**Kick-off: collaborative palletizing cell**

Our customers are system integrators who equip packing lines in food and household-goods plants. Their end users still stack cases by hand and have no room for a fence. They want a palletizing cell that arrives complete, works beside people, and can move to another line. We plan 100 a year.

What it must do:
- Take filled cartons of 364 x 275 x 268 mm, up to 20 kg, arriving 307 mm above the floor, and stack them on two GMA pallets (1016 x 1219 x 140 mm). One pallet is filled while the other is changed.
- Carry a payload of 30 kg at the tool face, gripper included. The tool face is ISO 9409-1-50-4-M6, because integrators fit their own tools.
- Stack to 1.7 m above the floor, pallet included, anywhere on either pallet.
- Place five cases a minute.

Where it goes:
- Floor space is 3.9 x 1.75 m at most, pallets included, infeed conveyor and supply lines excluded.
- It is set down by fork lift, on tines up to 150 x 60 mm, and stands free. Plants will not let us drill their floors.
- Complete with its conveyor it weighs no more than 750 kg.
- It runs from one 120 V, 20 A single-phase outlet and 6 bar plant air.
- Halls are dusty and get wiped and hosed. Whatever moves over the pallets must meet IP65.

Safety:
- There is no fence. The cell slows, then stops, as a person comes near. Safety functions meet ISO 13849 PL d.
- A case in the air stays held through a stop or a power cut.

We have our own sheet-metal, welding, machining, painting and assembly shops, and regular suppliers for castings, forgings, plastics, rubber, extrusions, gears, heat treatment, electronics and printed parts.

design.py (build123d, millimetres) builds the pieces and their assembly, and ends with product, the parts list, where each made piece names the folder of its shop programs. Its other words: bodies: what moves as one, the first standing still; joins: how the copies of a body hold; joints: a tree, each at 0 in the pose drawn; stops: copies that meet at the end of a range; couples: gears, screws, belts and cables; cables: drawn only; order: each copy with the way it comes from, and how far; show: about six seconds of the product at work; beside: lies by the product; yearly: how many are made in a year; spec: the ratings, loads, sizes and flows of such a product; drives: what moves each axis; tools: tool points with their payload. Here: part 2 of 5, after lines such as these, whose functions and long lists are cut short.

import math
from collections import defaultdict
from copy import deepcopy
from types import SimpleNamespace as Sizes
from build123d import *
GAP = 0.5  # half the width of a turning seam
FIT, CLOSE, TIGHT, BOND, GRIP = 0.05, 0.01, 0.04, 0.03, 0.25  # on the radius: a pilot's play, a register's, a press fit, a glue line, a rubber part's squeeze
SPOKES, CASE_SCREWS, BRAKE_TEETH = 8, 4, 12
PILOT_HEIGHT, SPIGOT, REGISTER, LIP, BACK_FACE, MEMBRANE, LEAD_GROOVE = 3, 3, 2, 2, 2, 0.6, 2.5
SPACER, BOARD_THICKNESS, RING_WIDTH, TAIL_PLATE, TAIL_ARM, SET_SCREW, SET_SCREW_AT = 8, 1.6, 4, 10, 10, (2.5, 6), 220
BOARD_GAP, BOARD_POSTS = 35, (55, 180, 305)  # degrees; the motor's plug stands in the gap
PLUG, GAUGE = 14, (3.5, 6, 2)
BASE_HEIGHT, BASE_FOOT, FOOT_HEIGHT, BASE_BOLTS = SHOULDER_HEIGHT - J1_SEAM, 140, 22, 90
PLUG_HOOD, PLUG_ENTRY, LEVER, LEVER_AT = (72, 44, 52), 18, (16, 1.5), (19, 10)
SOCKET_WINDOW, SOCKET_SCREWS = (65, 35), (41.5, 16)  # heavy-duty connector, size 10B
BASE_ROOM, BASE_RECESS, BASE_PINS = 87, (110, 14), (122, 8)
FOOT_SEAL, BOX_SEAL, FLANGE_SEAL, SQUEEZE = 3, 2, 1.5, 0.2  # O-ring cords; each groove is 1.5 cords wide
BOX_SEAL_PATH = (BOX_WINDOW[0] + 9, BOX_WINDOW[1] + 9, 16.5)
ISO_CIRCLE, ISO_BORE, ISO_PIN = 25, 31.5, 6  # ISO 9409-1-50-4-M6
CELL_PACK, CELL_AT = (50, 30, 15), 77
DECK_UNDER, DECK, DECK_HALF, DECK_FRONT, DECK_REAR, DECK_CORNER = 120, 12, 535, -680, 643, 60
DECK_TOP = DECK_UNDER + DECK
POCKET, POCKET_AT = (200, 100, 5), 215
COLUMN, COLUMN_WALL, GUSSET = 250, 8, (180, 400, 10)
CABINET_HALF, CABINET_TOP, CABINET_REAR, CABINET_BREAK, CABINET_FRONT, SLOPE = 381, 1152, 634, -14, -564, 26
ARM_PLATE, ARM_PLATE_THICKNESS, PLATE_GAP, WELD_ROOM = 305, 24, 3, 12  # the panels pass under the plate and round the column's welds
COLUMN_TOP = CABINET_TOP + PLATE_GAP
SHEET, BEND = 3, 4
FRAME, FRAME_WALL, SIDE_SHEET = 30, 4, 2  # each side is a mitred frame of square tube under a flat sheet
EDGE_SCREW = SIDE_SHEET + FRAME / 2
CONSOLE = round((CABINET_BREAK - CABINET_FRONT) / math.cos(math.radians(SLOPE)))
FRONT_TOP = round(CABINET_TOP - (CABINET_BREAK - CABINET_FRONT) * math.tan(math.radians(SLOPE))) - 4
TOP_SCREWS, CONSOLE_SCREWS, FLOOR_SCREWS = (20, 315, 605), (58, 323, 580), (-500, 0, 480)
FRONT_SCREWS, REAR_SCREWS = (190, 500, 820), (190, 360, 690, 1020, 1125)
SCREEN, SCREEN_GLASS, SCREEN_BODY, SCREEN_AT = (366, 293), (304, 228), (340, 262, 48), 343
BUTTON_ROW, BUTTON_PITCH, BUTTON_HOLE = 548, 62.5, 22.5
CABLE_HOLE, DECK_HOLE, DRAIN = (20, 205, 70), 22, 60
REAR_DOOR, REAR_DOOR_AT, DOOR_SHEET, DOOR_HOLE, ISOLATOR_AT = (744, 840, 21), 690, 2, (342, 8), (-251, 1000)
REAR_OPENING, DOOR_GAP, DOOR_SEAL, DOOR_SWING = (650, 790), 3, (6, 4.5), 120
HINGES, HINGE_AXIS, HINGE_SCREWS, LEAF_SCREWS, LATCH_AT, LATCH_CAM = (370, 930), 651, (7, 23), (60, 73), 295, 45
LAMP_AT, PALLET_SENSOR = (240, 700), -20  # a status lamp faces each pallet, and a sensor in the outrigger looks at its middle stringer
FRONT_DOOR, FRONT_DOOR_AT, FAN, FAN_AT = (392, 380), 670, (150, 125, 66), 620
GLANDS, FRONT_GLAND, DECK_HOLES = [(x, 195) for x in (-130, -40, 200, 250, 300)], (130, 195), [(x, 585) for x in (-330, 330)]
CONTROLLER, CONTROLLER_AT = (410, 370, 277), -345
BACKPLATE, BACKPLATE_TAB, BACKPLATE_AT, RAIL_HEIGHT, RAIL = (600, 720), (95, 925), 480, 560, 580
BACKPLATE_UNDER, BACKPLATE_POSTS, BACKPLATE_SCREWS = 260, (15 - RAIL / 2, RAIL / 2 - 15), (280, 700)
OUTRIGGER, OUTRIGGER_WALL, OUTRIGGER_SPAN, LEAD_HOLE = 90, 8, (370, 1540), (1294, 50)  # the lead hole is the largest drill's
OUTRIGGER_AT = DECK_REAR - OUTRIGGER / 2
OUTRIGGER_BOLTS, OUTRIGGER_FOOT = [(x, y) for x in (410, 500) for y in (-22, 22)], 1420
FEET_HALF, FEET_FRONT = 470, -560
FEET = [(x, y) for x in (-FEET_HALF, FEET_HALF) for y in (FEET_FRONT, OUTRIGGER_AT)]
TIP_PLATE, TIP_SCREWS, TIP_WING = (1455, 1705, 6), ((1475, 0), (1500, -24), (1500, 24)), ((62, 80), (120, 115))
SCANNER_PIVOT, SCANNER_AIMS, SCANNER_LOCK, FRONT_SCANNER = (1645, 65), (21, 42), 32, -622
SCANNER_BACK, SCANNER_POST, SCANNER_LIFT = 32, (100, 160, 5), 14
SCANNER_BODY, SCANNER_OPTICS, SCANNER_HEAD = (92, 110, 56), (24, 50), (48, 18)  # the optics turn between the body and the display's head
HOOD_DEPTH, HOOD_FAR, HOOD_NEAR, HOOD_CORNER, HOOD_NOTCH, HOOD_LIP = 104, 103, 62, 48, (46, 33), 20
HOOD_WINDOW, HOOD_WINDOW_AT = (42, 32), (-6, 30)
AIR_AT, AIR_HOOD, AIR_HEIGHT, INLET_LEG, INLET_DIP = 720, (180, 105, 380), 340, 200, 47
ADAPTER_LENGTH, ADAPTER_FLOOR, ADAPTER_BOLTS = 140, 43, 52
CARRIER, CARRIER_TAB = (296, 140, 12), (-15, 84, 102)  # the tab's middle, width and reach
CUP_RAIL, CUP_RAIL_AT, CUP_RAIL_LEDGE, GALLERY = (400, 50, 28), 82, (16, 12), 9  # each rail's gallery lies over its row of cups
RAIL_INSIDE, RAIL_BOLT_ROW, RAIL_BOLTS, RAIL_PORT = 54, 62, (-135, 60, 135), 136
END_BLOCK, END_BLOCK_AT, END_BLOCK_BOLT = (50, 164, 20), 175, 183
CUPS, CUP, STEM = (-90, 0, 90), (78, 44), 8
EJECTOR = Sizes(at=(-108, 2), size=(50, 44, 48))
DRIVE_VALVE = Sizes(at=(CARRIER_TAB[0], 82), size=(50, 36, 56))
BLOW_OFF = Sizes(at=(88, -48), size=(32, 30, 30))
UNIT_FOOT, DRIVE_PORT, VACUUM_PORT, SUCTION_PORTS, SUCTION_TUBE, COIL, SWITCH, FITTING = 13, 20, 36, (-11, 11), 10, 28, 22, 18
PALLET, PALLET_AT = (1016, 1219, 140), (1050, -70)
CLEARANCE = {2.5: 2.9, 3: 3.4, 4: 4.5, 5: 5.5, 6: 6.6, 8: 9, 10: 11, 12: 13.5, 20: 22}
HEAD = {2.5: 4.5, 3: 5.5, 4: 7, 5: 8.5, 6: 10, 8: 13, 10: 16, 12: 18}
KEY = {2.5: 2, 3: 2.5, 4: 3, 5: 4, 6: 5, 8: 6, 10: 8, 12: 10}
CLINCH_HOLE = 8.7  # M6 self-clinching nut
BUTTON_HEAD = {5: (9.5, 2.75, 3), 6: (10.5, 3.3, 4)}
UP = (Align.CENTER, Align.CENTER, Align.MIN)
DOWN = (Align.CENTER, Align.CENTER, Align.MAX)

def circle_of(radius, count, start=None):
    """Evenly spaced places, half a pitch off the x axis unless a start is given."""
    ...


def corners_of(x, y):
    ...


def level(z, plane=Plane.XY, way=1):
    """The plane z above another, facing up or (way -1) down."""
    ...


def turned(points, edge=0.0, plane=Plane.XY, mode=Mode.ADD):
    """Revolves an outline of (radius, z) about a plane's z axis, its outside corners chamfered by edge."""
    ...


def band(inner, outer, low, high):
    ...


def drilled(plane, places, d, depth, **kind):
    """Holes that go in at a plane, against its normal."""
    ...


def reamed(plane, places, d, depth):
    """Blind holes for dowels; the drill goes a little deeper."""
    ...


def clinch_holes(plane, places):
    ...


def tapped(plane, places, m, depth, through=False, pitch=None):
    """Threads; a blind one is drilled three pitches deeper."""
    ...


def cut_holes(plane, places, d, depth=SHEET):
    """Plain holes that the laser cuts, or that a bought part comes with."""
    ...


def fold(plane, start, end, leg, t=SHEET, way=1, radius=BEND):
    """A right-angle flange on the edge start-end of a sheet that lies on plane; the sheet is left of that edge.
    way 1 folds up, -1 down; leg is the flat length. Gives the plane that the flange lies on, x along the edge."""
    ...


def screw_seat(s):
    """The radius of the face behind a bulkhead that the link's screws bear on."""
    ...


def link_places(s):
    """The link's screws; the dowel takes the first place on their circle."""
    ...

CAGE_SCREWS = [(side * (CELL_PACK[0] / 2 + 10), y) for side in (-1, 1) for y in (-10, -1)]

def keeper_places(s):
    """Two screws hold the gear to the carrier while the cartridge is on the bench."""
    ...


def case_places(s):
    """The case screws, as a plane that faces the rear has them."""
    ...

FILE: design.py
def make_screw_ring(s):
    """Spreads the preload of a link's screws over its aluminium."""
    with BuildPart() as part:
        with BuildSketch():
            Circle(screw_seat(s) - 0.3)
            Circle(s.pilot + 1, mode=Mode.SUBTRACT)
        extrude(amount=s.screw_ring)
        drilled(level(s.screw_ring), link_places(s), CLEARANCE[s.link_m], s.screw_ring, through=True)
    return part.part


def board_posts(board):
    return [polar(board.posts, angle) for angle in BOARD_POSTS]


def make_joint_board(board):
    """Its underside faces the motor's encoder ring, its top the output's. It slides out sideways between them, past tube and harness."""
    with BuildPart() as part:
        with BuildSketch():
            Circle(board.outer)
            Circle(board.inner, mode=Mode.SUBTRACT)
            Rectangle(board.outer, 2 * board.inner, align=(Align.MIN, Align.CENTER), mode=Mode.SUBTRACT)
            Polygon((0, 0), polar(2 * board.outer, -BOARD_GAP), polar(2 * board.outer, BOARD_GAP), align=None, mode=Mode.SUBTRACT)
            with Locations(*board_posts(board)):
                Circle(1.6, mode=Mode.SUBTRACT)
        extrude(amount=BOARD_THICKNESS)
    return part.part


def make_cell_cage():
    """A hat of sheet over the encoder cells; its crown lies on XY and its feet point to -z."""
    t, r, half, wide = 1, 1, CELL_PACK[0] / 2 - 1.5, CELL_PACK[1] / 2 - 0.5
    with BuildPart() as part:
        Box(2 * half, 2 * wide, t, align=UP)
        for side in (1, -1):
            leg = fold(Plane.XY, (side * half, -side * wide), (side * half, side * wide), CELL_PACK[2] - 2 * r - t, t, -1, r)
            fold(leg, (0, 2 * r + t - CELL_PACK[2]), (2 * wide, 2 * r + t - CELL_PACK[2]), 13, t, 1, r)
            fold(Plane.XY, (side * wide, side * wide), (-side * wide, side * wide), 7, t, -1, r)
        cut_holes(level(t - CELL_PACK[2]), CAGE_SCREWS, CLEARANCE[3], t)
    return part.part


# ================================================================ the bought parts of a joint cartridge
def revolved(points, edge=0.0):
    with BuildPart() as part:
        turned(points, edge)
    return part.part


def raceway(radius, low, high, depth):
    """The line between a bearing's rings, from low to high."""
    middle = (low + high) / 2
    return [(radius, low), (radius, middle - depth), (radius + depth, middle), (radius, middle + depth), (radius, high)]


def make_output_bearing_outer(s):
    with BuildPart() as part:
        turned([*raceway(s.race + 0.02, -s.width, 0, s.width / 15), (s.rim, 0), (s.rim, REGISTER - s.width), (s.boss - CLOSE, REGISTER - s.width), (s.boss - CLOSE, -s.width, 0.5)])
        cut_holes(Plane.XY, circle_of(s.bolts, s.count) + keeper_places(s), CLEARANCE[s.bolt_m], s.width)
        with PolarLocations(s.bolts + 1, 2, 90):
            Box(HEAD[s.bolt_m] + 3, HEAD[s.bolt_m] + 1, -s.z_keeper, align=DOWN, mode=Mode.SUBTRACT)
    return part.part


def make_output_bearing_inner(s):
    with BuildPart() as part:
        turned([*raceway(s.race - 0.02, 1 - s.width, GAP, s.width / 15)[:1], *raceway(s.race - 0.02, -s.width, 0, s.width / 15)[1:4], (s.race - 0.02, GAP),
                (s.register, GAP), (s.register, GAP - REGISTER - 0.5), (s.flex + 1, GAP - REGISTER - 0.5), (s.flex + 1, 1 - s.width)])
        cut_holes(level(GAP), circle_of(s.spline_bolts, s.count), s.bolt_m, 0.6 * s.width)
    return part.part


def make_flexspline(s):
    """The bore of its boss centres it on the carrier behind the diaphragm, and the output bearing before it."""
    inside, top, front, back = s.flex - 1.1, s.z_disc - 3, REGISTER - s.width, s.z_brim - REGISTER
    with BuildPart() as part:
        turned([(inside, top), (s.flex - 0.1, top), (s.flex - 0.1, -s.width - 0.5), (s.boss, -s.width - 0.5), (s.boss, front), (s.rim, front), (s.rim, back), (s.boss, back, 0.3),
                (s.boss, s.z_brim + 0.5), (inside, s.z_brim + 0.5)])
        cut_holes(level(front), circle_of(s.bolts, s.count) + keeper_places(s), CLEARANCE[s.bolt_m], front - back)
    return part.part


def make_circular_spline(s):
    """Its spigot centres it in the output bearing's inner ring, and its counterbore takes the flexure's."""
    spigot, floor = s.register - CLOSE, s.z_disc - REGISTER - 0.5
    with BuildPart() as part:
        turned([(s.flex, GAP - REGISTER), (spigot, GAP - REGISTER, 0.5), (spigot, GAP), (s.spline, GAP), (s.spline, s.z_disc), (s.register, s.z_disc, 0.4), (s.register, floor), (s.flex, floor)])
        cut_holes(level(s.z_disc), circle_of(s.spline_bolts, s.count), CLEARANCE[s.bolt_m], s.teeth)
    return part.part


def make_wave_generator(s):
    low, high, rim = s.z_wave, s.z_disc - 3.5, s.flex - 1.15
    return revolved([(s.nose, low, 0.4), (rim, low), (rim, high), (rim - s.teeth / 2, high), (rim - s.teeth / 2, high - 3), (s.nose + 3, high - 3), (s.nose + 3, high), (s.nose, high)])


def make_stator(s):
    low, high, turn = s.z_foot - s.stack, s.z_foot, s.stack / 5
    return revolved([(s.magnet + 2, low), (s.stator, low), (s.stator, high, 0.5), (s.magnet + 2, high), (s.magnet + 2, high - turn), (s.magnet + 0.5, high - turn),
                     (s.magnet + 0.5, low + turn), (s.magnet + 2, low + turn)])


def make_magnet_ring(s):
    low, high = s.z_foot - 0.8 * s.stack, s.z_foot - 0.2 * s.stack
    return revolved([(s.seat, low), (s.magnet, low), (s.magnet, high), (s.seat, high, 0.4)])


def make_ball_bearing_inner(s):
    return revolved([*raceway(s.cone, 0, s.bearing_width, 1.2), (s.journal, s.bearing_width, 0.3), (s.journal, 0, 0.3)])


def make_ball_bearing_outer(s):
    return revolved([*raceway(s.cone + 0.04, 0, s.bearing_width, 1.2), (s.bearing, s.bearing_width, 0.3), (s.bearing, 0, 0.3)])


def make_tail_bearing_inner(s):
    return revolved([*raceway((s.tube + s.tail) / 2 - 0.4, 0, s.tail_width, 0.8), (s.tube, s.tail_width), (s.tube, 0, 0.2)])


def make_tail_bearing_outer(s):
    return revolved([*raceway((s.tube + s.tail) / 2 - 0.36, 0, s.tail_width, 0.8), (s.tail, s.tail_width, 0.2), (s.tail, 0)])


def make_wave_washer(s):
    return revolved(band(s.bearing - 2.5, s.bearing - 0.3, 0, 1))


def lip_seal(shaft, bore, width):
    bore, lip = bore + GRIP / 2, shaft - GRIP
    return revolved([(lip, 0.6 * width), (shaft + 0.8, 0.3 * width), (shaft + 0.8, 0), (bore, 0, 0.3), (bore, width), (bore - 1.2, width), (bore - 1.2, 1.2),
                     (shaft + 2, 1.2), (shaft + 2, 0.85 * width), (lip, 0.85 * width)])


def make_motor_seal(s):
    return lip_seal(s.journal, s.bearing, s.seal)


def make_nose_seal(s):
    return lip_seal(s.nose, s.nose + 4, s.seal)


def make_seam_seal(s):
    """Its body sits in the mouth of the link that turns. A thin greased lip, which stands 1 further out when free, wipes the housing's face."""
    inner, outer, back, root, tip = s.rim + 0.6, s.mouth + GRIP / 2, s.mouth_depth, s.mouth_depth - 2, -GAP - GRIP
    return revolved([(inner, back), (outer, back), (outer, root), (inner + 0.7, root), (s.mouth - 0.4, tip + 0.2), (s.mouth - 0.9, tip), (inner, root - 0.3)])


def cord_section(cord):
    """An O-ring's cord, an octagon as wide as the free cord"""
    return [polar(cord / 2 / math.cos(math.pi / 8), 22.5 + 45 * k) for k in range(8)]


def make_o_ring(bore, cord):
    return revolved([((bore + cord) / 2 + r, z) for r, z in cord_section(cord)])


def make_box_seal():
    """An O-ring, as it lies in the groove round the base's window."""
    path = RectangleRounded(*BOX_SEAL_PATH).wire()
    with BuildPart() as part:
        with BuildSketch(Plane(path @ 0, (0, 0, 1), path % 0)):
            Polygon(*cord_section(BOX_SEAL), align=None)
        sweep(path=path)
    return part.part


def brake_disc_radius(s):
    return s.lead_at - s.lead / 2 - 2.5


def make_brake(s):
    """Its face is relieved to touch only the rear bearing's outer ring. A notch lets it slide off past the motor's plug."""
    disc, hub, relief = brake_disc_radius(s) + 0.3, s.nose + 4.5, s.bearing - 2
    with BuildPart() as part:
        turned([(hub, s.z_brake - 0.8), (relief, s.z_brake - 0.8), (relief, s.z_brake), (s.case, s.z_brake), (s.case, s.z_back), (hub, s.z_back),
                (hub, s.z_brake - 6.1), (disc, s.z_brake - 6.1), (disc, s.z_brake - 2.9), (hub, s.z_brake - 2.9)])
        with Locations((s.lead_at - s.lead / 2 - 1.3, 0, s.z_back)):
            Box(s.case, s.lead + 9, s.brake, align=(Align.MIN, Align.CENTER, Align.MIN), mode=Mode.SUBTRACT)
        rear = level(s.z_back, way=-1)
        cut_holes(rear, case_places(s), CLEARANCE[s.case_m], s.brake)
        cut_holes(rear, board_posts(s.board), 3, 8)
    return part.part


def brake_spline(s, play=0.0):
    with BuildSketch() as outline:
        Circle(s.journal + 1 + play)
        with PolarLocations(s.journal + 1, BRAKE_TEETH):
            Rectangle(2.2 + 2 * play, 3 + 2 * play)
    return outline.sketch


def make_brake_hub(s):
    """Pressed on, it holds the rear bearing's inner ring against the shaft's shoulder; the disc is free to slide on its teeth."""
    teeth = brake_spline(s)
    with BuildPart() as part:
        extrude(level(s.z_back - 1) * teeth, s.brake + 1)
        cut_holes(level(s.z_brake), [(0, 0)], 2 * s.nose, s.brake + 1)
    return part.part


def make_brake_disc(s):
    teeth = brake_spline(s, FIT)
    with BuildPart() as part:
        turned(band(0, brake_disc_radius(s), s.z_brake - 6, s.z_brake - 3))
        extrude(level(s.z_back) * teeth, s.brake, mode=Mode.SUBTRACT)
    return part.part


def set_screw_plane(s, top):
    """Where the set screw's hole enters an encoder ring whose front face is at top."""
    return Plane((*polar(s.ring, SET_SCREW_AT), top - RING_WIDTH / 2), (0, 0, 1), (*polar(1, SET_SCREW_AT), 0))


def encoder_ring(s, bore, top):
    with BuildPart() as part:
        turned([(bore, top - RING_WIDTH), (s.ring, top - RING_WIDTH), (s.ring, top), (bore, top, 0.3)])
        cut_holes(set_screw_plane(s, top), [(0, 0)], SET_SCREW[0], s.ring - bore + 1)
    return part.part


def make_motor_ring(s):
    return encoder_ring(s, s.nose, s.z_back - 1)


def make_output_ring(s):
    return encoder_ring(s, s.tube, s.z_ring)


def make_motor_plug(s):
    """A keyed socket for motor and brake. It stands on the end shield, its neck potted in the lead hole."""
    with BuildPart() as part:
        with Locations((0, 0, -s.brake)):
            Box(s.lead + 2, s.lead + 6, s.brake + PLUG, align=UP)
        turned(band(s.lead / 2 - 1, s.lead / 2 - BOND, -s.brake - s.bearing_width - SPIGOT, -s.brake))
        with Locations((0, s.lead / 2 + 3, PLUG / 2)):
            Box(3, 2, PLUG / 2)
    return part.part


def rubber_bush(inner, outer, low, high):
    return revolved([(inner, low), (outer, low, 0.8), (outer, high), (inner, high)])


def make_harness_bush(s):
    """Split, so that it closes round the sleeved harness and grips it in the link that turns."""
    return rubber_bush(s.bundle, s.pilot + FIT + GRIP, s.z_hub + PILOT_HEIGHT, s.z_hub + s.bulkhead - BACK_FACE)


def make_tail_bush(s):
    """Grips the harness on the fixed side and keeps it off the tube's end."""
    return rubber_bush(s.bundle, s.tube + 1 + GRIP, s.tail_width + 0.5, TAIL_PLATE + 1)


def block(length, width, height, edge=0.0):
    with BuildPart() as part:
        Box(length, width, height, align=UP)
        if edge:
            chamfer(part.edges().group_by(Axis.Z)[-1], edge)
    return part.part


def make_strain_bridge():
    """With its solder terminals and its coat."""
    return block(*GAUGE)


def make_board_spacer():
    """Along z from the brake's back."""
    with BuildPart() as part:
        hexagon(5.5, SPACER)
        Cylinder(1.5, 6, align=DOWN)
        cut_holes(level(SPACER), [(0, 0)], 3, 6)
    return part.part


def make_cell_pack():
    with BuildPart() as part:
        with BuildSketch(Plane.YZ), Locations((0, CELL_PACK[2] / 2)):
            RectangleRounded(*CELL_PACK[1:], 5)
        extrude(amount=CELL_PACK[0] / 2 - 1, both=True)
    return part.part


# ================================================================ standard parts
def make_cap_screw(m, length):
    with BuildPart() as part:
        turned([(0, -length), (m / 2, -length), (m / 2, 0), (HEAD[m] / 2, 0), (HEAD[m] / 2, m), (0, m)])
        with BuildSketch(level(m)):
            RegularPolygon(KEY[m] / 2, 6, major_radius=False)
        extrude(amount=-0.55 * m, mode=Mode.SUBTRACT)
    return part.part


def make_button_screw(m, length):
    d, height, key = BUTTON_HEAD[m]
    with BuildPart() as part:
        turned([(0, -length), (m / 2, -length), (m / 2, 0), (d / 2, 0), (0.42 * d, 0.55 * height), (0.25 * d, height), (0, height)])
        with BuildSketch(level(height)):
            RegularPolygon(key / 2, 6, major_radius=False)
        extrude(amount=-0.6 * height, mode=Mode.SUBTRACT)
    return part.part


def make_dowel(d, length):
    return revolved(band(0, d / 2, 0, length), d / 10)


def make_diamond_pin(d, length, shank):
    """Round over its shank; beyond, relieved on both sides along x, so that it locates only along y."""
    with BuildPart() as part:
        turned(band(0, d / 2, 0, length), d / 10)
        with BuildSketch(level(shank)):
            Circle(d)
            Polygon((0.35 * d, 0), (0, 0.8 * d), (-0.35 * d, 0), (0, -0.8 * d), align=None, mode=Mode.SUBTRACT)
        extrude(amount=length, mode=Mode.SUBTRACT)
    return part.part


def make_set_screw(m, length):
    with BuildPart() as part:
        turned([(0, -length), (0.38 * m, -length), (m / 2, 0.12 * m - length), (m / 2, 0), (0, 0)])
        with BuildSketch():
            RegularPolygon(0.26 * m, 6, major_radius=False)
        extrude(amount=-0.6 * m, mode=Mode.SUBTRACT)
    return part.part


def make_washer():
    return revolved(band(6.5, 12, 0, 2.5))


def hexagon(across, height, plane=Plane.XY):
    with BuildSketch(plane) as outline:
        RegularPolygon(across / 2, 6, major_radius=False)
    extrude(outline.sketch, height)


def make_clinch_nut():
    return revolved([(3, -0.9), (CLINCH_HOLE / 2, -0.9), (CLINCH_HOLE / 2, 0), (5.5, 0), (5.5, 4), (3, 4)])


def make_nut(m, across, height):
    with BuildPart() as part:
        hexagon(across, height)
        cut_holes(level(height), [(0, 0)], m, height)
    return part.part


# ================================================================ stand
def tip_screws():
    return [(x - TIP_PLATE[0], y) for x, y in TIP_SCREWS]


CONTROLLER_SCREWS = corners_of(CONTROLLER[0] / 2 + 14, CONTROLLER[1] / 2 - 30)
DECK_EARTH = (-170, 600)


def make_deck():
    with BuildPart() as part:
        with BuildSketch():
            Polygon((-DECK_HALF, DECK_REAR), (-DECK_HALF, DECK_FRONT + DECK_CORNER), (DECK_CORNER - DECK_HALF, DECK_FRONT), (DECK_HALF - DECK_CORNER, DECK_FRONT),
                    (DECK_HALF, DECK_FRONT + DECK_CORNER), (DECK_HALF, DECK_REAR), align=None)
        extrude(amount=DECK)
        top = level(DECK)
        cut_holes(top, [(0, 0)], DRAIN, DECK)  # drains the column in the paint shop
        cut_holes(top, DECK_HOLES, DECK_HOLE, DECK)
        drilled(top, [(side * x, OUTRIGGER_AT + y) for side in (-1, 1) for x, y in OUTRIGGER_BOLTS], CLEARANCE[8], DECK, through=True)
        tapped(top, FEET, 20, DECK, through=True)
        tapped(top, [(side * (CABINET_HALF - EDGE_SCREW), y) for side in (-1, 1) for y in FLOOR_SCREWS] + [DECK_EARTH], 6, DECK, through=True)
        tapped(top, [(x, CONTROLLER_AT + y) for x, y in CONTROLLER_SCREWS] + [(0, FRONT_SCANNER), (0, FRONT_SCANNER - SCANNER_LOCK)], 6, DECK, through=True)
    return part.part


def box_tube(width, height, wall, length):
    """Along z from 0."""
    with BuildSketch() as section:
        RectangleRounded(width, height, 2 * wall)
        RectangleRounded(width - 2 * wall, height - 2 * wall, wall, mode=Mode.SUBTRACT)
    extrude(section.sketch, length)


def make_fork_pocket():
    with BuildPart() as part:
        box_tube(*POCKET, DECK_REAR - DECK_FRONT - 20)
    return part.part


def make_column():
    with BuildPart() as part:
        box_tube(COLUMN, COLUMN, COLUMN_WALL, COLUMN_TOP - DECK_TOP)
    return part.part


def make_gusset():
    with BuildPart() as part:
        with BuildSketch():
            Polygon((15, 0), (GUSSET[0], 0), (GUSSET[0], 20), (20, GUSSET[1]), (0, GUSSET[1]), (0, 15), align=None)
        extrude(amount=GUSSET[2])
    return part.part


def make_arm_plate():
    with BuildPart() as part:
        with BuildSketch():
            RectangleRounded(ARM_PLATE, ARM_PLATE, 5)
            Circle(BASE_RECESS[0] - 5, mode=Mode.SUBTRACT)  # room for the harness's loop
        extrude(amount=ARM_PLATE_THICKNESS)
        top = level(ARM_PLATE_THICKNESS)
        tapped(top, corners_of(BASE_BOLTS, BASE_BOLTS), 12, ARM_PLATE_THICKNESS, through=True)
        drilled(top, circle_of(BASE_PINS[0], 2, 0), BASE_PINS[1] - 0.02, ARM_PLATE_THICKNESS, ream=True, through=True)
    return part.part


def make_levelling_foot():
    return revolved([(0, 0), (45, 0), (45, 10), (16, 22), (10, 22), (10, DECK_TOP + 28), (0, DECK_TOP + 28)], 1)


FLOOR_GAP = DECK_UNDER - OUTRIGGER


def make_outrigger_foot():
    return revolved([(0, 0), (25, 0), (25, 6), (10, 10), (6, 10), (6, FLOOR_GAP + 20), (0, FLOOR_GAP + 20)], 1)


OUTRIGGER_TOP = Plane((0, OUTRIGGER / 2, -OUTRIGGER_SPAN[0]), (0, 0, 1), (0, 1, 0))  # its x is the cell's
AIR_SCREWS = [(AIR_AT + x, y) for x, y in corners_of(72, 22)]


def outrigger_side(side):
    return Plane((side * OUTRIGGER / 2, 0, -OUTRIGGER_SPAN[0]), (0, 0, 1), (side, 0, 0))


def make_outrigger():
    with BuildPart() as part:
        box_tube(OUTRIGGER, OUTRIGGER, OUTRIGGER_WALL, OUTRIGGER_SPAN[1] - OUTRIGGER_SPAN[0])
        tapped(OUTRIGGER_TOP, OUTRIGGER_BOLTS + list(TIP_SCREWS), 8, OUTRIGGER_WALL, through=True)
        tapped(under := level(-OUTRIGGER, OUTRIGGER_TOP, -1), [(OUTRIGGER_FOOT, 0)], 12, OUTRIGGER_WALL, through=True)
        for wall in (OUTRIGGER_TOP, under):  # for the stem of the deck's rear foot
            drilled(wall, [(FEET_HALF, 0)], CLEARANCE[20], OUTRIGGER_WALL, through=True)
        drilled(OUTRIGGER_TOP, [(LEAD_HOLE[0], 0)], LEAD_HOLE[1], OUTRIGGER_WALL, through=True, flat=True)
        tapped(outrigger_side(1), AIR_SCREWS, 6, OUTRIGGER_WALL, through=True)
        for side in (1, -1):  # in both walls, so that one piece serves left and right
            tapped(outrigger_side(side), [(PALLET_AT[0], -side * PALLET_SENSOR)], 12, OUTRIGGER_WALL, through=True, pitch=1)
    return part.part


def make_pallet_sensor():
    with BuildPart() as part:
        turned(band(0, 6, -30, 0), 0.5)
        hexagon(17, 4)
    return part.part


def make_tip_plate():
    length, half, (x, y), (root, wing) = TIP_PLATE[1] - TIP_PLATE[0], OUTRIGGER / 2, SCANNER_PIVOT, TIP_WING
    x -= TIP_PLATE[0]
    with BuildPart() as part:
        with BuildSketch() as outline:
            Polygon((0, -half), (length, -half), (length, wing[1]), wing, root, (root[0], half), (0, half), align=None)
            fillet(outline.vertices(), 6)
        extrude(amount=TIP_PLATE[2])
        top = level(TIP_PLATE[2])
        cut_holes(top, tip_screws(), CLEARANCE[8], TIP_PLATE[2])
        tapped(top, [(x, y)] + [(x + polar(SCANNER_LOCK, aim)[0], y + polar(SCANNER_LOCK, aim)[1]) for aim in SCANNER_AIMS], 6, TIP_PLATE[2], through=True)
    return part.part


POST_BACK = Plane((-SCANNER_BACK - SCANNER_POST[2], 0, 0), (0, -1, 0), (-1, 0, 0))  # its y is up
SCANNER_FACE = level(-SCANNER_POST[2], POST_BACK)
SCANNER_SCREWS = [(x, SCANNER_LIFT + z) for x in (-15, 15) for z in (20, 110)]
HOOD_SCREWS, HOOD_UNDER = [(x, SCANNER_POST[1] - 10) for x in (-18, 18)], SCANNER_POST[1] + 4
OPTICS_UNDER = SCANNER_LIFT + SCANNER_BODY[2]


def make_scanner_post():
    """Its foot lies on XY round the pivot screw; the scanner looks along +x."""
    (width, height, t), radius = SCANNER_POST, 6
    half, heel = width / 2, radius - SCANNER_BACK
    with BuildPart() as part:
        with BuildSketch():
            Polygon((heel, -half), (heel + 20, -half), (SCANNER_LOCK + 16, -15), (SCANNER_LOCK + 16, 15), (heel + 20, half), (heel, half), align=None)
        extrude(amount=t)
        fold(Plane.XY, (heel, half), (heel, -half), height - t - radius, t, 1, radius)
        cut_holes(level(t), [(0, 0), (SCANNER_LOCK, 0)], CLEARANCE[6], t)
        cut_holes(POST_BACK, SCANNER_SCREWS, CLEARANCE[5], t)
        tapped(POST_BACK, HOOD_SCREWS, 5, t, through=True)
    return part.part

def scanner_hood(side, window):
    """Its roof lies on XY, its lip against the post. It reaches out on the far side (side 1: +y) and is cut back on the near one."""
    t, r, back = 2, 2.5, POST_BACK.origin.X
    heel, front, notch, far, near = back + r, back - t + HOOD_DEPTH, back - t + HOOD_NOTCH[0], side * HOOD_FAR, -side * HOOD_NEAR
    step = near + side * HOOD_NOTCH[1]
    with BuildPart() as part:
        with BuildSketch() as roof:
            Polygon(*[(heel, step), (notch, step), (notch, near), (front, near), (front, far), (heel, far)][::side], align=None)
            fillet(roof.vertices().group_by(Axis.X)[-1], HOOD_CORNER)
            fillet(roof.vertices().group_by(Axis.X)[1], 3)
            if window:  # over the scanner's display
                with Locations(HOOD_WINDOW_AT):
                    RectangleRounded(*HOOD_WINDOW, 4, mode=Mode.SUBTRACT)
        extrude(amount=t)
        fold(Plane.XY, *[(heel, far), (heel, step)][::side], HOOD_LIP, t, -1, r)
        cut_holes(level(t, POST_BACK), [(x, y - HOOD_UNDER) for x, y in HOOD_SCREWS], CLEARANCE[5], t)
    return part.part


def make_scanner_hood():
    return scanner_hood(1, True)


def make_left_scanner_hood():
    return scanner_hood(-1, False)


def make_scanner():
    """A spine behind the optics carries the head with the display."""
    (depth, width, height), rear = SCANNER_BODY, (Align.MIN, Align.CENTER, Align.MIN)
    with BuildPart() as part:
        with BuildSketch(level(SCANNER_LIFT)) as plan:
            with Locations((-SCANNER_BACK, 0)):
                Rectangle(depth, width, align=rear[:2])
            fillet(plan.vertices().group_by(Axis.X)[-1], 42)
        extrude(amount=height)
        with Locations((-SCANNER_BACK, 0, OPTICS_UNDER)):
            Box(16, width / 2, SCANNER_OPTICS[1], align=rear)
        with Locations((-SCANNER_BACK, 0, OPTICS_UNDER + SCANNER_OPTICS[1])):
            Box(SCANNER_HEAD[0], width, SCANNER_HEAD[1], align=rear)
        chamfer(part.edges().group_by(Axis.Z)[-1], 3)
        cut_holes(SCANNER_FACE, SCANNER_SCREWS, 5, 10)
    return part.part


def make_scanner_optics():
    height = SCANNER_OPTICS[1]
    return revolved([(0, 0), (27, 0), (35, height - 10), (35, height), (0, height)])


AIR_HOOD_FOOT = FLOOR_GAP + 10
REGULATOR_SCREWS = [(x, AIR_HEIGHT - AIR_HOOD_FOOT) for x in (-25, 25)]


def make_air_hood():
    """Its back lies on XY, y up; the roof and two stiffening edges fold to -z."""
    half, top = AIR_HOOD[0] / 2 - 4, AIR_HOOD[2]
    with BuildPart() as part:
        Box(2 * half, top, SHEET, align=(Align.CENTER, Align.MIN, Align.MIN))
        fold(Plane.XY, (half - 3, top), (3 - half, top), AIR_HOOD[1], way=-1)
        fillet(part.edges().filter_by(Axis.Y).group_by(Axis.Z)[0], 8)
        fold(Plane.XY, (half, 0), (half, top - 4), 18, way=-1)
        fold(Plane.XY, (-half, top - 4), (-half, 0), 18, way=-1)
        cut_holes(level(SHEET), [(x - AIR_AT, DECK_UNDER - OUTRIGGER / 2 + y - AIR_HOOD_FOOT) for x, y in AIR_SCREWS], CLEARANCE[6])
        cut_holes(level(SHEET), REGULATOR_SCREWS, CLEARANCE[5])
    return part.part


def make_regulator():
    """Its back is y = 0, its ports lie along x."""
    with BuildPart() as part:
        Box(150, 84, 64, align=(Align.CENTER, Align.MIN, Align.CENTER))
        with Locations((-38, 46, 0), (38, 46, 0)):
            Cylinder(30, 150, align=DOWN)
        with Locations((38, 46, 0)):
            Cylinder(22, 70, align=UP)
        cut_holes(Plane.XZ, [(x, 0) for x, _ in REGULATOR_SCREWS], 5, 10)
        cut_holes(Plane((75, 60, 0), z_dir=(1, 0, 0)), [(0, 0)], 16, 150)
    return part.part


INLET_ELBOW = Plane((0, 0, 135), (0, 0, 1), (0, 1, 0))


def make_air_inlet():
    """Nipple, coupling and elbow, along z from the regulator's port; the hose's tail points along y."""
    with BuildPart() as part:
        turned([(0, -10), (8, -10), (8, 0), (10, 0), (10, 50), (19, 52), (19, 84), (12, 88), (12, 125), (0, 125)])
        hexagon(36, 18, level(58))
        with Locations(INLET_ELBOW):
            Box(38, 34, 34)
        turned([(0, 0), (14, 0), (14, 45), (12, 48), (12, 95), (14, 98), (14, 130), (11.5, 134), (11.5, INLET_LEG), (0, INLET_LEG)], plane=INLET_ELBOW)
        cut_holes(level(140), [(0, 0)], 10, 150)
        cut_holes(level(INLET_LEG, INLET_ELBOW), [(0, 0)], 9, INLET_LEG)
    return part.part


def make_dump_valve():
    """Turned by its knob and locked by a padlock, so a power cut leaves the air on."""
    with BuildPart() as part:
        turned([(0, -10), (8, -10), (8, 0), (14, 0), (14, 12), (0, 12)])
        with Locations((0, 0, 12)):
            Box(70, 64, 62, align=UP)
        turned(band(0, 11, 74, 118))
        with Locations(Plane((35, 0, 43), (0, 1, 0), (1, 0, 0))):
            Cylinder(20, 8, align=UP)
            Box(44, 10, 24, align=UP)
        cut_holes(level(118), [(0, 0)], 8, 128)
    return part.part


# ================================================================ cabinet
ON_CONSOLE = Plane(Vector(0, CABINET_BREAK, CABINET_TOP) - Vector(0, *polar(SHEET, 90 + SLOPE)), (1, 0, 0), (0, *polar(1, 90 + SLOPE)))  # its underside
EDGES = (EDGE_SCREW - CABINET_HALF, CABINET_HALF - EDGE_SCREW)


KNEE = CABINET_BREAK + SHEET * math.tan(math.radians(SLOPE / 2))  # under the break of the top
SIDE = [Vector(0, *p) for p in ((CABINET_FRONT, DECK_TOP), (CABINET_REAR, DECK_TOP), (CABINET_REAR, CABINET_TOP - SHEET), (KNEE, CABINET_TOP - SHEET),
                                (CABINET_FRONT, CABINET_TOP - SHEET - (KNEE - CABINET_FRONT) * math.tan(math.radians(SLOPE))))]
HINGE_HOLES = [(CABINET_REAR - FRAME / 2, z + up) for z in HINGES for up in HINGE_SCREWS]


def frame_bar(k, places):
    """The tube along one edge of a side. Its plane has z along the tube and x outward; places are where screws meet the edge."""
    before, run, after = (SIDE[(k + i + 1) % len(SIDE)] - SIDE[(k + i) % len(SIDE)] for i in (-1, 0, 1))
    out = run.normalized().cross(Vector(1, 0, 0))
    plane = Plane(SIDE[k] - out * FRAME / 2, out, run)
    return Sizes(plane=plane, length=run.length, mitres=(before.get_angle(run) / 2, run.get_angle(after) / 2), screws=[plane.to_local_coords(Vector(p)).Z for p in places])


SILL = frame_bar(0, [(0, y, DECK_TOP) for y in FLOOR_SCREWS])
REAR_POST = frame_bar(1, [(0, CABINET_REAR, z) for z in REAR_SCREWS])
TOP_RAIL = frame_bar(2, [(0, y, CABINET_TOP) for y in TOP_SCREWS])
CONSOLE_RAIL = frame_bar(3, [ON_CONSOLE.from_local_coords((0, -d)) for d in CONSOLE_SCREWS])
FRONT_POST = frame_bar(4, [(0, CABINET_FRONT, z) for z in FRONT_SCREWS])


def tube_face(x, y):
    """The face of a frame tube that looks this way; its own x runs along the tube."""
    return Plane((x * FRAME / 2, y * FRAME / 2, 0), (0, 0, 1), (x, y, 0))


def mitred_tube(bar, threads=True):
    """Along z, mitred at both ends; the outer wall, at +x, is tapped for a panel's screws."""
    box_tube(FRAME, FRAME, FRAME_WALL, bar.length)
    for z, way, mitre in zip((0, bar.length), (1, -1), bar.mitres):
        along, across = polar(1, mitre)
        split(bisect_by=Plane((FRAME / 2, 0, z), (0, 1, 0), (across, 0, way * along)), keep=Keep.TOP)
    if threads:
        tapped(tube_face(1, 0), [(z, 0) for z in bar.screws], 6, FRAME_WALL, through=True)


def make_sill():
    with BuildPart() as part:
        mitred_tube(SILL, threads=False)
        drilled(tube_face(1, 0), [(z, 0) for z in SILL.screws], CLEARANCE[6], FRAME, through=True)
    return part.part


def make_rear_post():
    with BuildPart() as part:
        mitred_tube(REAR_POST)
    return part.part


def make_hinge_post():
    with BuildPart() as part:
        mitred_tube(REAR_POST)
        tapped(tube_face(0, 1), [(z - DECK_TOP, 0) for _, z in HINGE_HOLES], 6, FRAME_WALL, through=True)
    return part.part


def make_top_rail():
    with BuildPart() as part:
        mitred_tube(TOP_RAIL)
    return part.part


def make_console_rail():
    with BuildPart() as part:
        mitred_tube(CONSOLE_RAIL)
    return part.part


def make_front_post():
    with BuildPart() as part:
        mitred_tube(FRONT_POST)
    return part.part


def side_panel(hinged):
    """Lies on XY with x along the cell's y and y up."""
    with BuildPart() as part:
        with BuildSketch():
            Polygon(*[(p.Y, p.Z) for p in SIDE], align=None)
        extrude(amount=SIDE_SHEET)
        cut_holes(level(SIDE_SHEET), [LAMP_AT], BUTTON_HOLE, SIDE_SHEET)
        if hinged:
            cut_holes(level(SIDE_SHEET), HINGE_HOLES, CLEARANCE[6], SIDE_SHEET)
    return part.part


def make_left_panel():
    return side_panel(hinged=True)


def make_right_panel():
    return side_panel(hinged=False)


def sheet_outline(low, high, half=CABINET_HALF):
    with Locations((0, low)):
        Rectangle(2 * half, high - low, align=(Align.CENTER, Align.MIN))


def make_top_panel():
    with BuildPart() as part:
        with BuildSketch():
            sheet_outline(CABINET_BREAK + 1, CABINET_REAR + SHEET)
            RectangleRounded(COLUMN + 2 * WELD_ROOM, COLUMN + 2 * WELD_ROOM, 5, mode=Mode.SUBTRACT)
        extrude(amount=SHEET)
        cut_holes(level(SHEET), [(x, y) for x in EDGES for y in TOP_SCREWS], CLEARANCE[6])
        cut_holes(level(SHEET), [CABLE_HOLE[:2]], CABLE_HOLE[2])
    return part.part


BUTTONS = [((k - 2) * BUTTON_PITCH, -BUTTON_ROW) for k in range(5)]
SCREEN_SCREWS = corners_of(SCREEN[0] / 2 - 6, SCREEN[1] / 2 - 40)


def make_console():
    with BuildPart() as part:
        with BuildSketch():
            sheet_outline(-CONSOLE, -1)
            RectangleRounded(COLUMN + 6, COLUMN + 16, 5, mode=Mode.SUBTRACT)
            RectangleRounded(COLUMN + 2 * WELD_ROOM, 60, 5, mode=Mode.SUBTRACT)
            with Locations((0, -SCREEN_AT)):
                RectangleRounded(SCREEN_BODY[0] + 1, SCREEN_BODY[1] + 1, 2, mode=Mode.SUBTRACT)
        extrude(amount=SHEET)
        cut_holes(level(SHEET), [(x, -d) for x in EDGES for d in CONSOLE_SCREWS], CLEARANCE[6])
        cut_holes(level(SHEET), [(x, y - SCREEN_AT) for x, y in SCREEN_SCREWS], CLEARANCE[4])
        cut_holes(level(SHEET), BUTTONS, BUTTON_HOLE)  # IEC 60947-5-1, 22 mm
    return part.part


FRONT_DOOR_SCREWS = [(x, FRONT_DOOR_AT + y) for x, y in corners_of(FRONT_DOOR[0] / 2 - 14, FRONT_DOOR[1] / 2 - 14)]
FAN_SCREWS, COVER_EARTH = corners_of(FAN[0] / 2 - 6, FAN[0] / 2 - 6), (290, 110)


def make_front_panel():
    """Seen from the front, y up."""
    with BuildPart() as part:
        with BuildSketch():
            sheet_outline(DECK_TOP, FRONT_TOP)
            with Locations((0, FRONT_DOOR_AT)):
                RectangleRounded(FRONT_DOOR[0] - 56, FRONT_DOOR[1] - 56, 10, mode=Mode.SUBTRACT)
        extrude(amount=SHEET)
        cut_holes(level(SHEET), [(x, z) for x in EDGES for z in FRONT_SCREWS], CLEARANCE[6])
        cut_holes(level(SHEET), [FRONT_GLAND], 20.5)
        clinch_holes(level(SHEET), FRONT_DOOR_SCREWS)
    return part.part


def make_front_cover():
    with BuildPart() as part:
        with BuildSketch():
            with Locations((0, FRONT_DOOR_AT)):
                RectangleRounded(*FRONT_DOOR, 6)
            with Locations((0, FAN_AT)):
                RectangleRounded(FAN[1], FAN[1], 2, mode=Mode.SUBTRACT)
        extrude(amount=SHEET)
        cut_holes(level(SHEET), FRONT_DOOR_SCREWS, CLEARANCE[6])
        cut_holes(level(SHEET), [(x, FAN_AT + y) for x, y in FAN_SCREWS], CLEARANCE[4])
    return part.part


def make_rear_panel():
    """Seen from the rear, y up."""
    with BuildPart() as part:
        with BuildSketch():
            sheet_outline(DECK_TOP, CABINET_TOP - SHEET)
            with Locations((0, REAR_DOOR_AT)):
                RectangleRounded(*REAR_OPENING, 10, mode=Mode.SUBTRACT)
        extrude(amount=SHEET)
        cut_holes(level(SHEET), [(x, z) for x in EDGES for z in REAR_SCREWS], CLEARANCE[6])
        cut_holes(level(SHEET), [(-x, z) for x, z in GLANDS], 20.5)
    return part.part


DOOR_FACE = SHEET + DOOR_GAP + REAR_DOOR[2] - DOOR_SHEET  # the inner one, from the rear panel's
DOOR_WALL = Plane((REAR_DOOR[0] / 2 - DOOR_SHEET, 0, 0), (0, 1, 0), (-1, 0, 0))  # the inside of the wall that the hinges hold
DOOR_SCREWS = [(z + up - REAR_DOOR_AT, CABINET_REAR + DOOR_FACE - HINGE_AXIS + 3) for z in HINGES for up in LEAF_SCREWS]
HANDLE_AT = (-ISOLATOR_AT[0], ISOLATOR_AT[1] - REAR_DOOR_AT)


def make_rear_cover():
    """The cabinet's door, a pan. Its face lies on XY; the rim is at -z."""
    t, r = DOOR_SHEET, 2.5
    x, y, leg = REAR_DOOR[0] / 2 - t - r, REAR_DOOR[1] / 2 - t - r, REAR_DOOR[2] - t - r
    with BuildPart() as part:
        with BuildSketch():
            Rectangle(2 * x, 2 * y)
            with Locations((0, y - 110)), GridLocations(0, 14, 1, 7):  # the fan's outlet
                SlotOverall(200, 6, mode=Mode.SUBTRACT)
        extrude(amount=t)
        for side in (1, -1):
            fold(Plane.XY, (side * (x - 3), side * y), (-side * (x - 3), side * y), leg, t, -1, r)
            fold(Plane.XY, (side * x, -side * (y - 3)), (side * x, side * (y - 3)), leg, t, -1, r)
        cut_holes(level(t), [HANDLE_AT], BUTTON_HOLE, t)
        cut_holes(level(t), [(-LATCH_AT, 0)], 20.5, t)
        cut_holes(level(t), [COVER_EARTH], CLEARANCE[5], t)
        cut_holes(DOOR_WALL, DOOR_SCREWS, CLEARANCE[5], t)
        cut_holes(Plane((0, REAR_DOOR[1] / 2, 0), (1, 0, 0), (0, 1, 0)), [(DOOR_HOLE[0], r + leg / 2)], DOOR_HOLE[1], t)
    return part.part


def make_door_seal():
    width, height = DOOR_SEAL
    with BuildPart() as part:
        with BuildSketch():
            Rectangle(REAR_DOOR[0] + 2 * width - 5, REAR_DOOR[1] + 2 * width - 5)
            Rectangle(REAR_DOOR[0] - 5, REAR_DOOR[1] - 5, mode=Mode.SUBTRACT)
        extrude(amount=height)
    return part.part


LEAF_FACE = Plane((CABINET_HALF - REAR_DOOR[0] / 2, -3, 0), (0, 0, 1), (1, 0, 0))


def make_hinge():
    """The fixed half, about its pin; the lug stops the open door."""
    with BuildPart() as part:
        turned([(0, 0), (7, 0), (7, 30), (3, 30), (3, 52), (0, 52)], 0.5)
        Box(4, 46, 30, align=(Align.MAX, Align.MAX, Align.MIN))
        with Locations(Rot(0, 0, DOOR_SWING)):
            with Locations((4.2, 6)):
                Box(4.3, 4, 42, align=Align.MIN)
            Box(8.5, 10, 29, align=Align.MIN)
        cut_holes(Plane.YZ, [(HINGE_HOLES[0][0] - HINGE_AXIS, z) for z in HINGE_SCREWS], CLEARANCE[6], 4)
    return part.part


def make_hinge_leaf():
    with BuildPart() as part:
        turned(band(0, 7, 30, 80))
        with Locations((0, -10, 30)):
            Box(LEAF_FACE.origin.X, 16, 50, align=Align.MIN)
        cut_holes(level(30, way=-1), [(0, 0)], 6.1, 23)
        cut_holes(LEAF_FACE, [(z, 0) for z in LEAF_SCREWS], 5, 8)
    return part.part


def make_latch():
    """The housing, on the door's inner face; the collar at its end leaves the cam a quarter turn."""
    with BuildPart() as part:
        turned([(6.05, 0.5 - DOOR_FACE), (7.3, 0.5 - DOOR_FACE), (7.3, -3 - DOOR_FACE), (10, -3 - DOOR_FACE), (10, DOOR_SHEET), (14, DOOR_SHEET), (13, 7), (8.1, 7), (8.1, DOOR_SHEET), (6.05, DOOR_SHEET)])
        with Locations((7, -7, 0.5 - DOOR_FACE)):
            Box(20, 20, 4, align=(Align.MAX, Align.MIN, Align.MAX), mode=Mode.SUBTRACT)
    return part.part


def make_latch_insert():
    with BuildPart() as part:
        turned([(0, -DOOR_FACE), (6, -DOOR_FACE), (6, DOOR_SHEET), (8, DOOR_SHEET), (8, 7), (0, 7)])
        with Locations((0, 0, -DOOR_FACE)):
            Box(8, 8, 2.8, align=DOWN)
        with Locations((0, 0, 7)):
            Box(2, 16, 3, align=DOWN, mode=Mode.SUBTRACT)
        cut_holes(level(-2.8 - DOOR_FACE, way=-1), [(0, 0)], 6, 12)
    return part.part


def make_latch_cam():
    """A ramp on each edge draws the door in against its seal."""
    with BuildPart() as part:
        with BuildSketch(level(-DOOR_FACE)):
            with Locations((3.5 - LATCH_CAM / 2, 0)):
                SlotCenterToCenter(LATCH_CAM - 7, 14)
            Rectangle(8.1, 8.1, mode=Mode.SUBTRACT)
        extrude(amount=-3)
        with BuildSketch(Plane.YZ.offset(-12)) as ramps:
            Polygon((2, -DOOR_FACE), (7, -DOOR_FACE - 2), (7, -DOOR_FACE), align=None)
            mirror(about=Plane.YZ)
        extrude(ramps.sketch, LATCH_CAM, dir=(-1, 0, 0), mode=Mode.SUBTRACT)
    return part.part


def make_status_lamp():
    return revolved([(0, -18), (11, -18), (11, 0), (25, 0), (25, 8), (21, 17), (12, 23), (0, 25)])


RAIL_SCREWS, PLATE_EARTH = [(x, RAIL_HEIGHT) for x in BACKPLATE_POSTS], (0, RAIL_HEIGHT - 280)
ISOLATOR_ON_PLATE, ISOLATOR_SCREWS = (-ISOLATOR_AT[0], ISOLATOR_AT[1] - DECK_TOP), [(0, -38), (0, 38)]
PLATE_SCREWS = [(x, z) for x in BACKPLATE_POSTS for z in BACKPLATE_SCREWS]
PLATE_NUTS = [PLATE_EARTH] + [(ISOLATOR_ON_PLATE[0], ISOLATOR_ON_PLATE[1] + y) for _, y in ISOLATOR_SCREWS]


def make_backplate():
    """Seen from the rear, y up from the deck; its tab carries the isolator."""
    half = BACKPLATE[0] / 2
    with BuildPart() as part:
        with BuildSketch():
            sheet_outline(BACKPLATE_UNDER, BACKPLATE[1], half)
            with Locations((half, BACKPLATE[1])):
                Rectangle(BACKPLATE_TAB[0], BACKPLATE_TAB[1] - BACKPLATE[1], align=(Align.MAX, Align.MIN))
        extrude(amount=SHEET)
        cut_holes(level(SHEET), PLATE_SCREWS + RAIL_SCREWS, CLEARANCE[6])
        clinch_holes(level(SHEET), PLATE_NUTS)
    return part.part


def make_backplate_post():
    """Stands on the deck; backplate and rail are screwed to it."""
    with BuildPart() as part:
        box_tube(FRAME, FRAME, FRAME_WALL, BACKPLATE[1])
        tapped(tube_face(0, 1), [(z, 0) for z in (*BACKPLATE_SCREWS, RAIL_HEIGHT)], 6, FRAME_WALL, through=True)
    return part.part


def make_rail():
    with BuildPart() as part:  # EN 60715 top hat, 35 x 7.5
        with BuildSketch(Plane.YZ):
            Polygon((-13.5, 0), (13.5, 0), (13.5, 6.5), (17.5, 6.5), (17.5, 7.5), (12.5, 7.5), (12.5, 1), (-12.5, 1), (-12.5, 7.5), (-17.5, 7.5), (-17.5, 6.5), (-13.5, 6.5), align=None)
        extrude(amount=RAIL / 2, both=True)
        cut_holes(level(1), [(x, 0) for x, _ in RAIL_SCREWS], CLEARANCE[6], 1)
    return part.part


RAIL_UNITS = {"Breaker": (-247, 36, 85, 75), "Terminal block": (-189, 70, 60, 50), "Logic supply": (-129, 40, 124, 115), "Fuse block": (-86, 35, 90, 70),
              "Network switch": (-46, 35, 110, 80), "PLC": (39, 125, 100, 80), "Safety relay": (129, 45, 100, 112), "Contactor": (179, 45, 85, 100),
              "Power supply": (237, 60, 124, 115)}  # place along the rail, width, height, depth


def make_rail_unit(name):
    _, width, height, depth = RAIL_UNITS[name]
    with BuildPart() as part:
        with Locations((0, 0, 4)):
            Box(width, height, depth, align=UP)
        chamfer(part.edges().group_by(Axis.Z)[-1].filter_by(Axis.X), 12)
        with BuildSketch(Plane.YZ):
            Polygon((-15, 0), (15, 0), (15, 6.5), (17.5, 6.5), (17.5, 7.5), (-17.5, 7.5), (-17.5, 6.5), (-15, 6.5), align=None)
        extrude(amount=width, both=True, mode=Mode.SUBTRACT)
    return part.part


def make_controller():
    with BuildPart() as part:
        Box(*CONTROLLER, align=UP)
        fillet(part.edges().filter_by(Axis.Z), 8)
        Box(CONTROLLER[0] + 50, CONTROLLER[1] - 30, 3, align=UP)
        cut_holes(level(3), CONTROLLER_SCREWS, CLEARANCE[6], 3)
    return part.part


def make_filter_fan():
    with BuildPart() as part:
        Box(FAN[0], FAN[0], 6, align=UP)
        Box(FAN[1] - 1, FAN[1] - 1, FAN[2], align=DOWN)
        with Locations((0, 0, 6)), GridLocations(0, 12, 1, 9):
            Box(110, 6, 10, align=DOWN, mode=Mode.SUBTRACT)
        with Locations((0, 0, -4)):
            Cylinder(58, FAN[2], align=DOWN, mode=Mode.SUBTRACT)
        cut_holes(level(6), FAN_SCREWS, CLEARANCE[4], 6)
    return part.part


def make_screen():
    with BuildPart() as part:
        with BuildSketch():
            RectangleRounded(*SCREEN, 8)
        extrude(amount=9)
        Box(*SCREEN_BODY, align=DOWN)
        with Locations((0, 0, 9)):
            Box(*SCREEN_GLASS, 1.5, align=DOWN, mode=Mode.SUBTRACT)
        cut_holes(level(0, way=-1), SCREEN_SCREWS, 4, 7)
    return part.part


def make_screen_glass():
    return block(SCREEN_GLASS[0] - 3, SCREEN_GLASS[1] - 3, 1.5)


def make_button():
    return revolved([(0, -18), (11, -18), (11, 0), (14.5, 0), (14.5, 9), (12, 10), (12, 12), (0, 13)])


def make_stop_button():
    return revolved([(0, -18), (11, -18), (11, 0), (15, 0), (15, 14), (11, 16), (11, 26), (20, 28), (20, 36), (14, 42), (0, 43)])


def make_legend_plate():
    with BuildPart() as part:
        with BuildSketch(), Locations((0, 10)):
            RectangleRounded(33, 52, 3)
        extrude(amount=1.5)
        cut_holes(level(1.5), [(0, 0)], BUTTON_HOLE, 1.5)
    return part.part


def make_stop_disc():
    return revolved(band(BUTTON_HOLE / 2, 32, 0, 1.5))


def make_contact_block():
    with BuildPart() as part:
        Box(30, 40, 46, align=DOWN)
        cut_holes(Plane.XY, [(0, 0)], 22, 20)
    return part.part


def make_isolator():
    """It stands on the backplate; its square shaft reaches into the handle on the door, which stays shut while it is on."""
    with BuildPart() as part:
        Box(54, 92, 3, align=UP)
        Box(54, 60, 70, align=UP)
        Box(6, 6, CABINET_REAR + DOOR_FACE - BACKPLATE_AT - SHEET - 4, align=UP)
        cut_holes(level(3), ISOLATOR_SCREWS, CLEARANCE[6], 3)
    return part.part


def make_isolator_handle():
    with BuildPart() as part:
        turned([(0, -11), (5.5, -11), (8.5, -18), (11, -18), (11, 0), (28, 0), (28, 10), (20, 16), (0, 16)])
        with Locations((0, 0, -4)):
            Box(7.2, 7.2, 8, align=DOWN, mode=Mode.SUBTRACT)
        Box(22, 58, 34, align=UP)
    return part.part


def make_gland(cable):
    """Tightened on a cable of that diameter."""
    with BuildPart() as part:
        turned([(0, -10), (10, -10), (10, 5), (12, 5), (12, 20), (9, 26), (0, 26)])
        hexagon(25, 5)
        cut_holes(level(26), [(0, 0)], cable, 36)
    return part.part


def make_grommet(hole, wall, blind=False):
    r = hole / 2
    inside = [(0, wall + 3), (0, wall), (r - 4, wall)] if blind else [(r - 4, wall + 3)]
    return revolved([(r - 4, -2), (r + 1, -2), (r + 1, 0), (r, 0), (r, wall), (r + 4, wall), (r + 4, wall + 3), *inside])


def make_base_socket():
    with BuildPart() as part:
        Box(2 * SOCKET_SCREWS[0] + 10, 2 * SOCKET_SCREWS[1] + 12, 4, align=UP)
        Box(62, 34, 26, align=UP)
        cut_holes(level(4), corners_of(*SOCKET_SCREWS), CLEARANCE[4], 4)
    return part.part


def make_base_plug():
    with BuildPart() as part:
        Box(*PLUG_HOOD, align=UP)
        fillet(part.edges().filter_by(Axis.Z), 5)
        Box(62, 34, 16, align=UP, mode=Mode.SUBTRACT)
        cut_holes(level(PLUG_HOOD[2]), [(-PLUG_ENTRY, 0), (PLUG_ENTRY, 0)], 20, 14)
        for side in (1, -1):
            cut_holes(Plane((0, side * PLUG_HOOD[1] / 2, LEVER_AT[1]), (1, 0, 0), (0, side, 0)), [(-LEVER_AT[0], 0), (LEVER_AT[0], 0)], 5, 4)
    return part.part


def make_plug_lever():
    """A stirrup round one end of the hood, about its pivots; x points outward, and the claws open toward the middle."""
    (radius, t), half, end = LEVER, PLUG_HOOD[1] / 2, PLUG_HOOD[0] / 2 - LEVER_AT[0] + 0.2
    with BuildPart() as part:
        with BuildSketch(level(half), level(-half - t)):
            Circle(radius)
            Rectangle(end + t, 12, align=(Align.MIN, Align.CENTER))
            with Locations((-radius, 0)):
                SlotOverall(2 * radius - 7, 13, mode=Mode.SUBTRACT)
        extrude(amount=t)
        with Locations((end, 0)):
            Box(t, 12, 2 * half, align=(Align.MIN, Align.CENTER, Align.CENTER))
        for side in (1, -1):
            turned(band(0, 2.5, half - 4, half + t + 1), plane=level(0, way=side))
    return part.part


UNION = 14


def make_push_fitting(tube):
    """Straight, M10 x 1."""
    r = tube / 2 + 2.5
    with BuildPart() as part:
        turned([(0, -5), (5, -5), (5, 0), (r, 0), (r, FITTING), (0, FITTING)])
        hexagon(2 * r + 1, 6)
        cut_holes(level(FITTING), [(0, 0)], tube, FITTING - 3)
        cut_holes(level(3), [(0, 0)], tube - 3, 8)
    return part.part


def make_air_union():
    """Takes a 6 mm tube at each end; M10 x 1."""
    with BuildPart() as part:
        turned([(0, -UNION), (4.4, -UNION), (4.4, -6), (5, -6), (5, 0), (5.5, 0), (5.5, 18), (0, 18)])
        hexagon(12, 6)
        cut_holes(level(18), [(0, 0)], 6, 18 + UNION)
    return part.part


def make_mains_plug():
    with BuildPart() as part:
        Box(38, 60, 30, align=UP)
        with Locations((-6.5, 38, 15), (6.5, 38, 15)):
            Box(1.5, 16, 6.5)
        with Locations((0, 39, 5)):
            Cylinder(2.4, 18, rotation=(90, 0, 0))
    return part.part


def make_network_plug():
    return block(16, 40, 14, 2)


# ================================================================ gripper
def adapter_outline():
    end = ADAPTER_LENGTH
    return [(0, -5), (ISO_BORE / 2 - 0.02, -5), (ISO_BORE / 2 - 0.02, 0), (38, 0), (38, end - 12), (ADAPTER_BOLTS + 10, end - 12), (ADAPTER_BOLTS + 10, end), (33, end), (33, ADAPTER_FLOOR), (0, ADAPTER_FLOOR)]


def make_adapter():
    with BuildPart() as part:
        turned(adapter_outline(), 0.5)
        drilled(level(0, way=-1), circle_of(ISO_CIRCLE, 4), CLEARANCE[6], ADAPTER_FLOOR, through=True)  # ISO 9409-1-50-4-M6
        reamed(level(0, way=-1), [(ISO_CIRCLE, 0)], ISO_PIN - 0.02, 8)
        tapped(level(ADAPTER_LENGTH), circle_of(ADAPTER_BOLTS, 6, 0), 6, 12, through=True)
    return part.part


def unit_screws(unit, at=(0, 0)):
    return [(at[0] + side * (unit.size[0] + UNIT_FOOT) / 2, at[1]) for side in (-1, 1)]


UNIT_SCREWS = [p for unit in (EJECTOR, DRIVE_VALVE, BLOW_OFF) for p in unit_screws(unit, unit.at)]
CARRIER_BOLTS = [(side * x, side * RAIL_BOLT_ROW) for side in (-1, 1) for x in RAIL_BOLTS]


def make_carrier_plate():
    """Joins the adapter to the two rails; its tab carries the drive valve."""
    (length, width, t), (middle, wide, reach) = CARRIER, CARRIER_TAB
    with BuildPart() as part:
        with BuildSketch() as outline:
            Rectangle(length, width)
            with Locations((middle, 0)):
                Rectangle(wide, reach, align=(Align.CENTER, Align.MIN))
            fillet(outline.vertices(), 8)
            Circle(30, mode=Mode.SUBTRACT)
        extrude(amount=t)
        drilled(level(t), circle_of(ADAPTER_BOLTS, 6, 0) + CARRIER_BOLTS, CLEARANCE[6], t, through=True)
        tapped(level(t), UNIT_SCREWS, 4, t, through=True)
    return part.part


def cup_rail_section():
    """The extrusion, x across from its gallery and y up from its underside: a ledge for the screws, a groove on top and two in the flank."""
    (_, width, height), (ledge, thick) = CUP_RAIL, CUP_RAIL_LEDGE
    inner = RAIL_INSIDE - CUP_RAIL_AT
    outer = inner + width
    flank = [p for y in (5, 18) for p in ((outer, y), (outer - 4, y), (outer - 4, y + 5), (outer, y + 5))]
    return [(inner + ledge, 0), (outer, 0), *flank, (outer, height), (outer - 7, height), (outer - 7, height - 4), (outer - 12, height - 4), (outer - 12, height),
            (inner, height), (inner, height - thick), (inner + ledge, height - thick)]


RAIL_TOP = Plane((0, CUP_RAIL[2], 0), (0, 0, 1), (0, 1, 0))  # its x runs along the rail, its y outward
RAIL_UNDER = level(-CUP_RAIL[2], RAIL_TOP, -1)
RAIL_ENDS = [Plane((0, CUP_RAIL[2] / 2, way * CUP_RAIL[0] / 2), (1, 0, 0), (0, 0, way)) for way in (1, -1)]


def make_cup_rail():
    """Along z. Its gallery, plugged at both ends, joins three cups to the suction tube at one top port and to the vacuum switch at the other."""
    with BuildPart() as part:
        with BuildSketch() as section:
            Polygon(*cup_rail_section(), align=None)
            with Locations((0, CUP_RAIL[2] / 2)):
                Circle(GALLERY / 2, mode=Mode.SUBTRACT)
        extrude(section.sketch, CUP_RAIL[0] / 2, both=True)
        tapped(RAIL_TOP, [(x, RAIL_BOLT_ROW - CUP_RAIL_AT) for x in (*RAIL_BOLTS, -END_BLOCK_BOLT, END_BLOCK_BOLT)], 6, CUP_RAIL_LEDGE[1], through=True)
        for face, places in ((RAIL_TOP, (-RAIL_PORT, RAIL_PORT)), (RAIL_UNDER, CUPS)):
            tapped(face, [(x, 0) for x in places], 10, 8, pitch=1)
        for end in RAIL_ENDS:
            tapped(end, [(0, 0)], 10, 10, pitch=1)
    return part.part


END_BLOCK_BOLTS, COUNTERBORE = [(END_BLOCK_BOLT - END_BLOCK_AT, side * RAIL_BOLT_ROW) for side in (-1, 1)], (11, 8)


def make_end_block():
    """Ties the rails' ends together; x points outward."""
    length, width, height = END_BLOCK
    with BuildPart() as part:
        Box(length, width, height, align=UP)
        drilled(level(height), END_BLOCK_BOLTS, CLEARANCE[6], height, through=True)
        drilled(level(height), END_BLOCK_BOLTS, *COUNTERBORE, flat=True)
    return part.part
